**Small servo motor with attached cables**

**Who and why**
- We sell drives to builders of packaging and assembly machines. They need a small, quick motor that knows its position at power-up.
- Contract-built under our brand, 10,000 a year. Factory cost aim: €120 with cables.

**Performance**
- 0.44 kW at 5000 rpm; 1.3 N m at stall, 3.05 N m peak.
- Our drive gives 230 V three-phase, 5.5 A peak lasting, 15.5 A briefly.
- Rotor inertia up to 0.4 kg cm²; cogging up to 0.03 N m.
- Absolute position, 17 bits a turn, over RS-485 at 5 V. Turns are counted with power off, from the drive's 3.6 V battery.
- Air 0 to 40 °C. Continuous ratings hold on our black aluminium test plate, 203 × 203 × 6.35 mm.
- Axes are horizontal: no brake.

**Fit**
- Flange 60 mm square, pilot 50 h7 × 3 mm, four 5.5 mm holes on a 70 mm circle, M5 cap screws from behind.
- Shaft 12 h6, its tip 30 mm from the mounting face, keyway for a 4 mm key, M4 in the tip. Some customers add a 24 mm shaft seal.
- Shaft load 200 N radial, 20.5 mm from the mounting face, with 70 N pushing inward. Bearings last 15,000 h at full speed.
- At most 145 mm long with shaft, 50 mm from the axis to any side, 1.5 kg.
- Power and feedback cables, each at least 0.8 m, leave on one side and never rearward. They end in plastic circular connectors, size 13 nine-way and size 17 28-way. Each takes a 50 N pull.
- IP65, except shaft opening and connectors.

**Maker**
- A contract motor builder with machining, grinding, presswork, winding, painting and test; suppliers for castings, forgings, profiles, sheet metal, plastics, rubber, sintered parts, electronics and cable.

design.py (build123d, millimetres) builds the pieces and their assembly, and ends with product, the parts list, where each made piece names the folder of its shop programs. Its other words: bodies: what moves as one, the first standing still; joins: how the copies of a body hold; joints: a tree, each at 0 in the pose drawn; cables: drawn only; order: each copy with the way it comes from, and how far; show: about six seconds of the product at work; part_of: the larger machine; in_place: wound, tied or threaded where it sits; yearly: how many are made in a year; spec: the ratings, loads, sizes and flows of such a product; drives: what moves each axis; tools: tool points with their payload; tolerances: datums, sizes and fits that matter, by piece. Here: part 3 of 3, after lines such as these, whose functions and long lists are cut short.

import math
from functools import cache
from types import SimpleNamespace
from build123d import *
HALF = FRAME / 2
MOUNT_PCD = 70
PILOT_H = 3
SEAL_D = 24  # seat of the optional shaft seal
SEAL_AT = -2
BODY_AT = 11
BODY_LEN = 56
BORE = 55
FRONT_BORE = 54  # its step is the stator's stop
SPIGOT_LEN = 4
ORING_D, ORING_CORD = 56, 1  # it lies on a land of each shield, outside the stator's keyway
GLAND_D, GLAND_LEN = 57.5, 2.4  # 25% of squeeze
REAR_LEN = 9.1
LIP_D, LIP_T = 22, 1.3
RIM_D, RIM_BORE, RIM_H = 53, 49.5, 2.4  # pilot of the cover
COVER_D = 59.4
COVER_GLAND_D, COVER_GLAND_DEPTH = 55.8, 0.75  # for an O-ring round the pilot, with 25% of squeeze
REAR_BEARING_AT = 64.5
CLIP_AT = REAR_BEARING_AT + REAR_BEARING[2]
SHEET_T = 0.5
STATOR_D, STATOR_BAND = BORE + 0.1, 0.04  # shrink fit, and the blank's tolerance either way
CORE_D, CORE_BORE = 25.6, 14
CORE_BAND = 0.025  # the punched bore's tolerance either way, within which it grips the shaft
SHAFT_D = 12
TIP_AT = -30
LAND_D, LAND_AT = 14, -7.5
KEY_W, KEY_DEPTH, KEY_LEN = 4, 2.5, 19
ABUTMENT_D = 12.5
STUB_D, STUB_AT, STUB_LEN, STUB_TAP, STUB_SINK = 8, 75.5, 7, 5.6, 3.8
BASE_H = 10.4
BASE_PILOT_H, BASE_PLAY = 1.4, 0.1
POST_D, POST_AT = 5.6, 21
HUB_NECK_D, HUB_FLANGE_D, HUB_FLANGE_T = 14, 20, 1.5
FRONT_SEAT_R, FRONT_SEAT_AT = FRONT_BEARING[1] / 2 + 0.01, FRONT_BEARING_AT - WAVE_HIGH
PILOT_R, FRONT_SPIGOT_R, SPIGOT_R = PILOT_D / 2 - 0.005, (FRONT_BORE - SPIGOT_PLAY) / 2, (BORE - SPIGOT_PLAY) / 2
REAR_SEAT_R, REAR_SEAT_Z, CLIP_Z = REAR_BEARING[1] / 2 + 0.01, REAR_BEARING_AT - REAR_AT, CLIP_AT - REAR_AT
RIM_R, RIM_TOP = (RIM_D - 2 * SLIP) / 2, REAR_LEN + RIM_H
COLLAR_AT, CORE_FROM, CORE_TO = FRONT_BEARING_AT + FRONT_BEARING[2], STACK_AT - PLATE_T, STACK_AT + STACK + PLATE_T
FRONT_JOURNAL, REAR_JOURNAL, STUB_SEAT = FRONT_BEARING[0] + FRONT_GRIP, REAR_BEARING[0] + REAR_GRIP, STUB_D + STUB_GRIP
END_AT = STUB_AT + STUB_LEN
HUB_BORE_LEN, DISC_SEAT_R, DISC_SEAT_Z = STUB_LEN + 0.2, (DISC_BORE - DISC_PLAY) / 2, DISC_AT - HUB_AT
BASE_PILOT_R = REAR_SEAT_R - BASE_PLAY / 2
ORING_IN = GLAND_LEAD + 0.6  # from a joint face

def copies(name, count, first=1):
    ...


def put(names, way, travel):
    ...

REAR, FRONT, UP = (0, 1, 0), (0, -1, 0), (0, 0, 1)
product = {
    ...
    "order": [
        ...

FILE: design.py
        put("Feedback grommet-1", UP, 15),
        put("Feedback stop ring-1", UP, 15),
        put("Feedback cap-1", UP, 20),
        put(copies("Cap screw with thread lock", 2, 3), UP, 20),
        put("Label-1", (-1, 0, 0), 10),
        put("Label-2", (1, 0, 0), 10),
        put("@power connector", UP, 40),  # both connectors are built on their cables' ends, and only the cables hold them
        put("@feedback connector", UP, 40),
        {"put": ["Large cable tie-1", *copies("Small cable tie", 2)], "in_place": "tied"},
    ],
    "show": [{"move": {"shaft": 90}, "seconds": 0.8}, {"move": {"shaft": 180}, "seconds": 0.8}, {"move": {"shaft": -180}, "seconds": 1.4},
             {"move": {"shaft": 1440}, "seconds": 3, "steady": True}],
    "part_of": "servo axis of a machine, with its drive",
    "tolerances": {
        "Front shield": {"general": "ISO 2768-mK", "datums": [[HALF - 2, 0, 0], [PILOT_R, 0, -PILOT_H / 2]], "features": [
            {"at": [PILOT_R, 0, -PILOT_H / 2], "size": "js6"},
            {"at": [FRONT_SEAT_R, 0, BODY_AT / 2], "size": "JS7", "position": 0.03, "ra": 0.8},
            {"at": [FRONT_SPIGOT_R, 0, BODY_AT + SPIGOT_LEN - 1], "size": "js6", "position": 0.03},
            {"at": [ORING_D / 2, 0, BODY_AT + ORING_IN], "size": "h8", "position": 0.03},
            {"at": [SEAL_D / 2, 0, SEAL_AT - 2], "size": "H8", "position": 0.05, "ra": 1.6}]},
        "Body": {"general": "ISO 2768-mK", "datums": [[HALF - 0.4, 0, BODY_LEN], [-BORE / 2, 0, BODY_LEN / 2]], "features": [
            {"at": [-BORE / 2, 0, BODY_LEN / 2], "size": "H7"},
            {"at": [-FRONT_BORE / 2, 0, SPIGOT_LEN], "size": "H7", "position": 0.03},
            *[{"at": [-GLAND_D / 2, 0, z], "size": "H8", "position": 0.05, "ra": 1.6} for z in (ORING_IN, BODY_LEN - ORING_IN)]]},
        "Stator lamination": {"general": "DIN 6930-m", "datums": [[-STATOR_D / 2 + 1, 0, 0], [-STATOR_D / 2, 0, SHEET_T / 2]], "features": [
            {"at": [-STATOR_D / 2, 0, SHEET_T / 2], "size": [-STATOR_BAND, STATOR_BAND]}]},

        "Rotor lamination": {"general": "DIN 6930-m", "datums": [[CORE_D / 2 - 1, 0, 0], [CORE_BORE / 2, 0, SHEET_T / 2]], "features": [
            {"at": [CORE_BORE / 2, 0, SHEET_T / 2], "size": [-CORE_BAND, CORE_BAND]}]},
        "Rear shield": {"general": "ISO 2768-mK", "datums": [[HALF - 0.4, 0, 0], [SPIGOT_R, 0, 1 - SPIGOT_LEN]], "features": [
            {"at": [SPIGOT_R, 0, 1 - SPIGOT_LEN], "size": "js6"},
            {"at": [ORING_D / 2, 0, -ORING_IN], "size": "h8", "position": 0.03},
            {"at": [REAR_SEAT_R, 0, CLIP_Z / 2], "size": "JS7", "position": 0.03, "ra": 0.8},
            {"at": [RIM_R, 0, REAR_LEN + RIM_H / 2], "size": "js8"},
            {"at": [LIP_D / 2 + 1, 0, REAR_SEAT_Z], "place": 0.05},
            {"at": [0, -POST_AT, REAR_LEN], "place": 0.05}]},
        "Encoder cover": {"general": "ISO 2768-mK", "datums": [[COVER_D / 2 - 1, 0, 0], [RIM_D / 2, 0, RIM_H - 0.5]], "features": [
            {"at": [RIM_D / 2, 0, RIM_H - 0.5], "size": "H8"},
            {"at": [COVER_GLAND_D / 2 - 0.6, 0, COVER_GLAND_DEPTH], "place": 0.03}]},
        "Shaft": {"general": "ISO 2768-mK", "datums": [[ABUTMENT_D / 2 - 0.6, 0, REAR_BEARING_AT], [FRONT_JOURNAL / 2, 0, COLLAR_AT / 2]], "features": [
            {"at": [0, -SHAFT_D / 2, TIP_AT / 2], "size": "h6", "position": 0.02, "ra": 0.8},
            {"at": [0, SHAFT_D / 2 - KEY_DEPTH / 2, TIP_AT + KEY_LEN], "size": [-0.03, 0]},  # N9, for the keyway's whole width; its round end has the same size
            {"at": [LAND_D / 2, 0, SEAL_AT - 2], "size": [-0.11, 0], "ra": 0.4},  # h11, under the lip of the optional seal
            {"at": [FRONT_JOURNAL / 2, 0, COLLAR_AT / 2], "size": "js5", "ra": 0.4},
            {"at": [REAR_JOURNAL / 2, 0, CLIP_AT - 2], "size": "js5", "position": 0.01, "ra": 0.4},
            {"at": [STUB_SEAT / 2, 0, END_AT - 2], "size": "js5", "position": 0.01},
            {"at": [STUB_D / 2 + 0.3, 0, STUB_AT], "place": 0.05}]},
        "Encoder hub": {"general": "ISO 2768-mK", "datums": [[HUB_NECK_D / 2 - 1, 0, 0], [STUB_D / 2, 0, HUB_BORE_LEN / 2]], "features": [
            {"at": [STUB_D / 2, 0, HUB_BORE_LEN / 2], "size": "JS6"},
            {"at": [HUB_FLANGE_D / 2 - 1, 0, DISC_SEAT_Z], "place": 0.03}]},
        "Encoder base": {"general": "ISO 2768-mK", "datums": [[-POST_AT - POST_D / 2 + 0.6, 0, 0], [-BASE_PILOT_R, 0, -BASE_PILOT_H / 3]], "features": [
            {"at": [-BASE_PILOT_R, 0, -BASE_PILOT_H / 3], "size": [-0.08, 0.08]},
            {"at": [-POST_AT - POST_D / 2 + 0.6, 0, BASE_H], "place": 0.07}]},
    },
    "spec": {
        "grams": 1300, "volts": 230, "watts": 440, "ip": 65, "rpm": 5000, "celsius": [0, 40],  # IP65 is the housing's, without the shaft's opening and the connectors
        "mates": [["Front shield-1", f"PCD {MOUNT_PCD}"], ["Shaft-1", "M4"]],
        "loads": [{"on": "Shaft-1", "newtons": 200, "way": [0, 0, -1], "at": [0, TIP_AT + KEY_LEN / 2, HALF]}, {"on": "Shaft-1", "newtons": 70, "way": list(REAR), "at": [0, TIP_AT, HALF]}],
    },
}
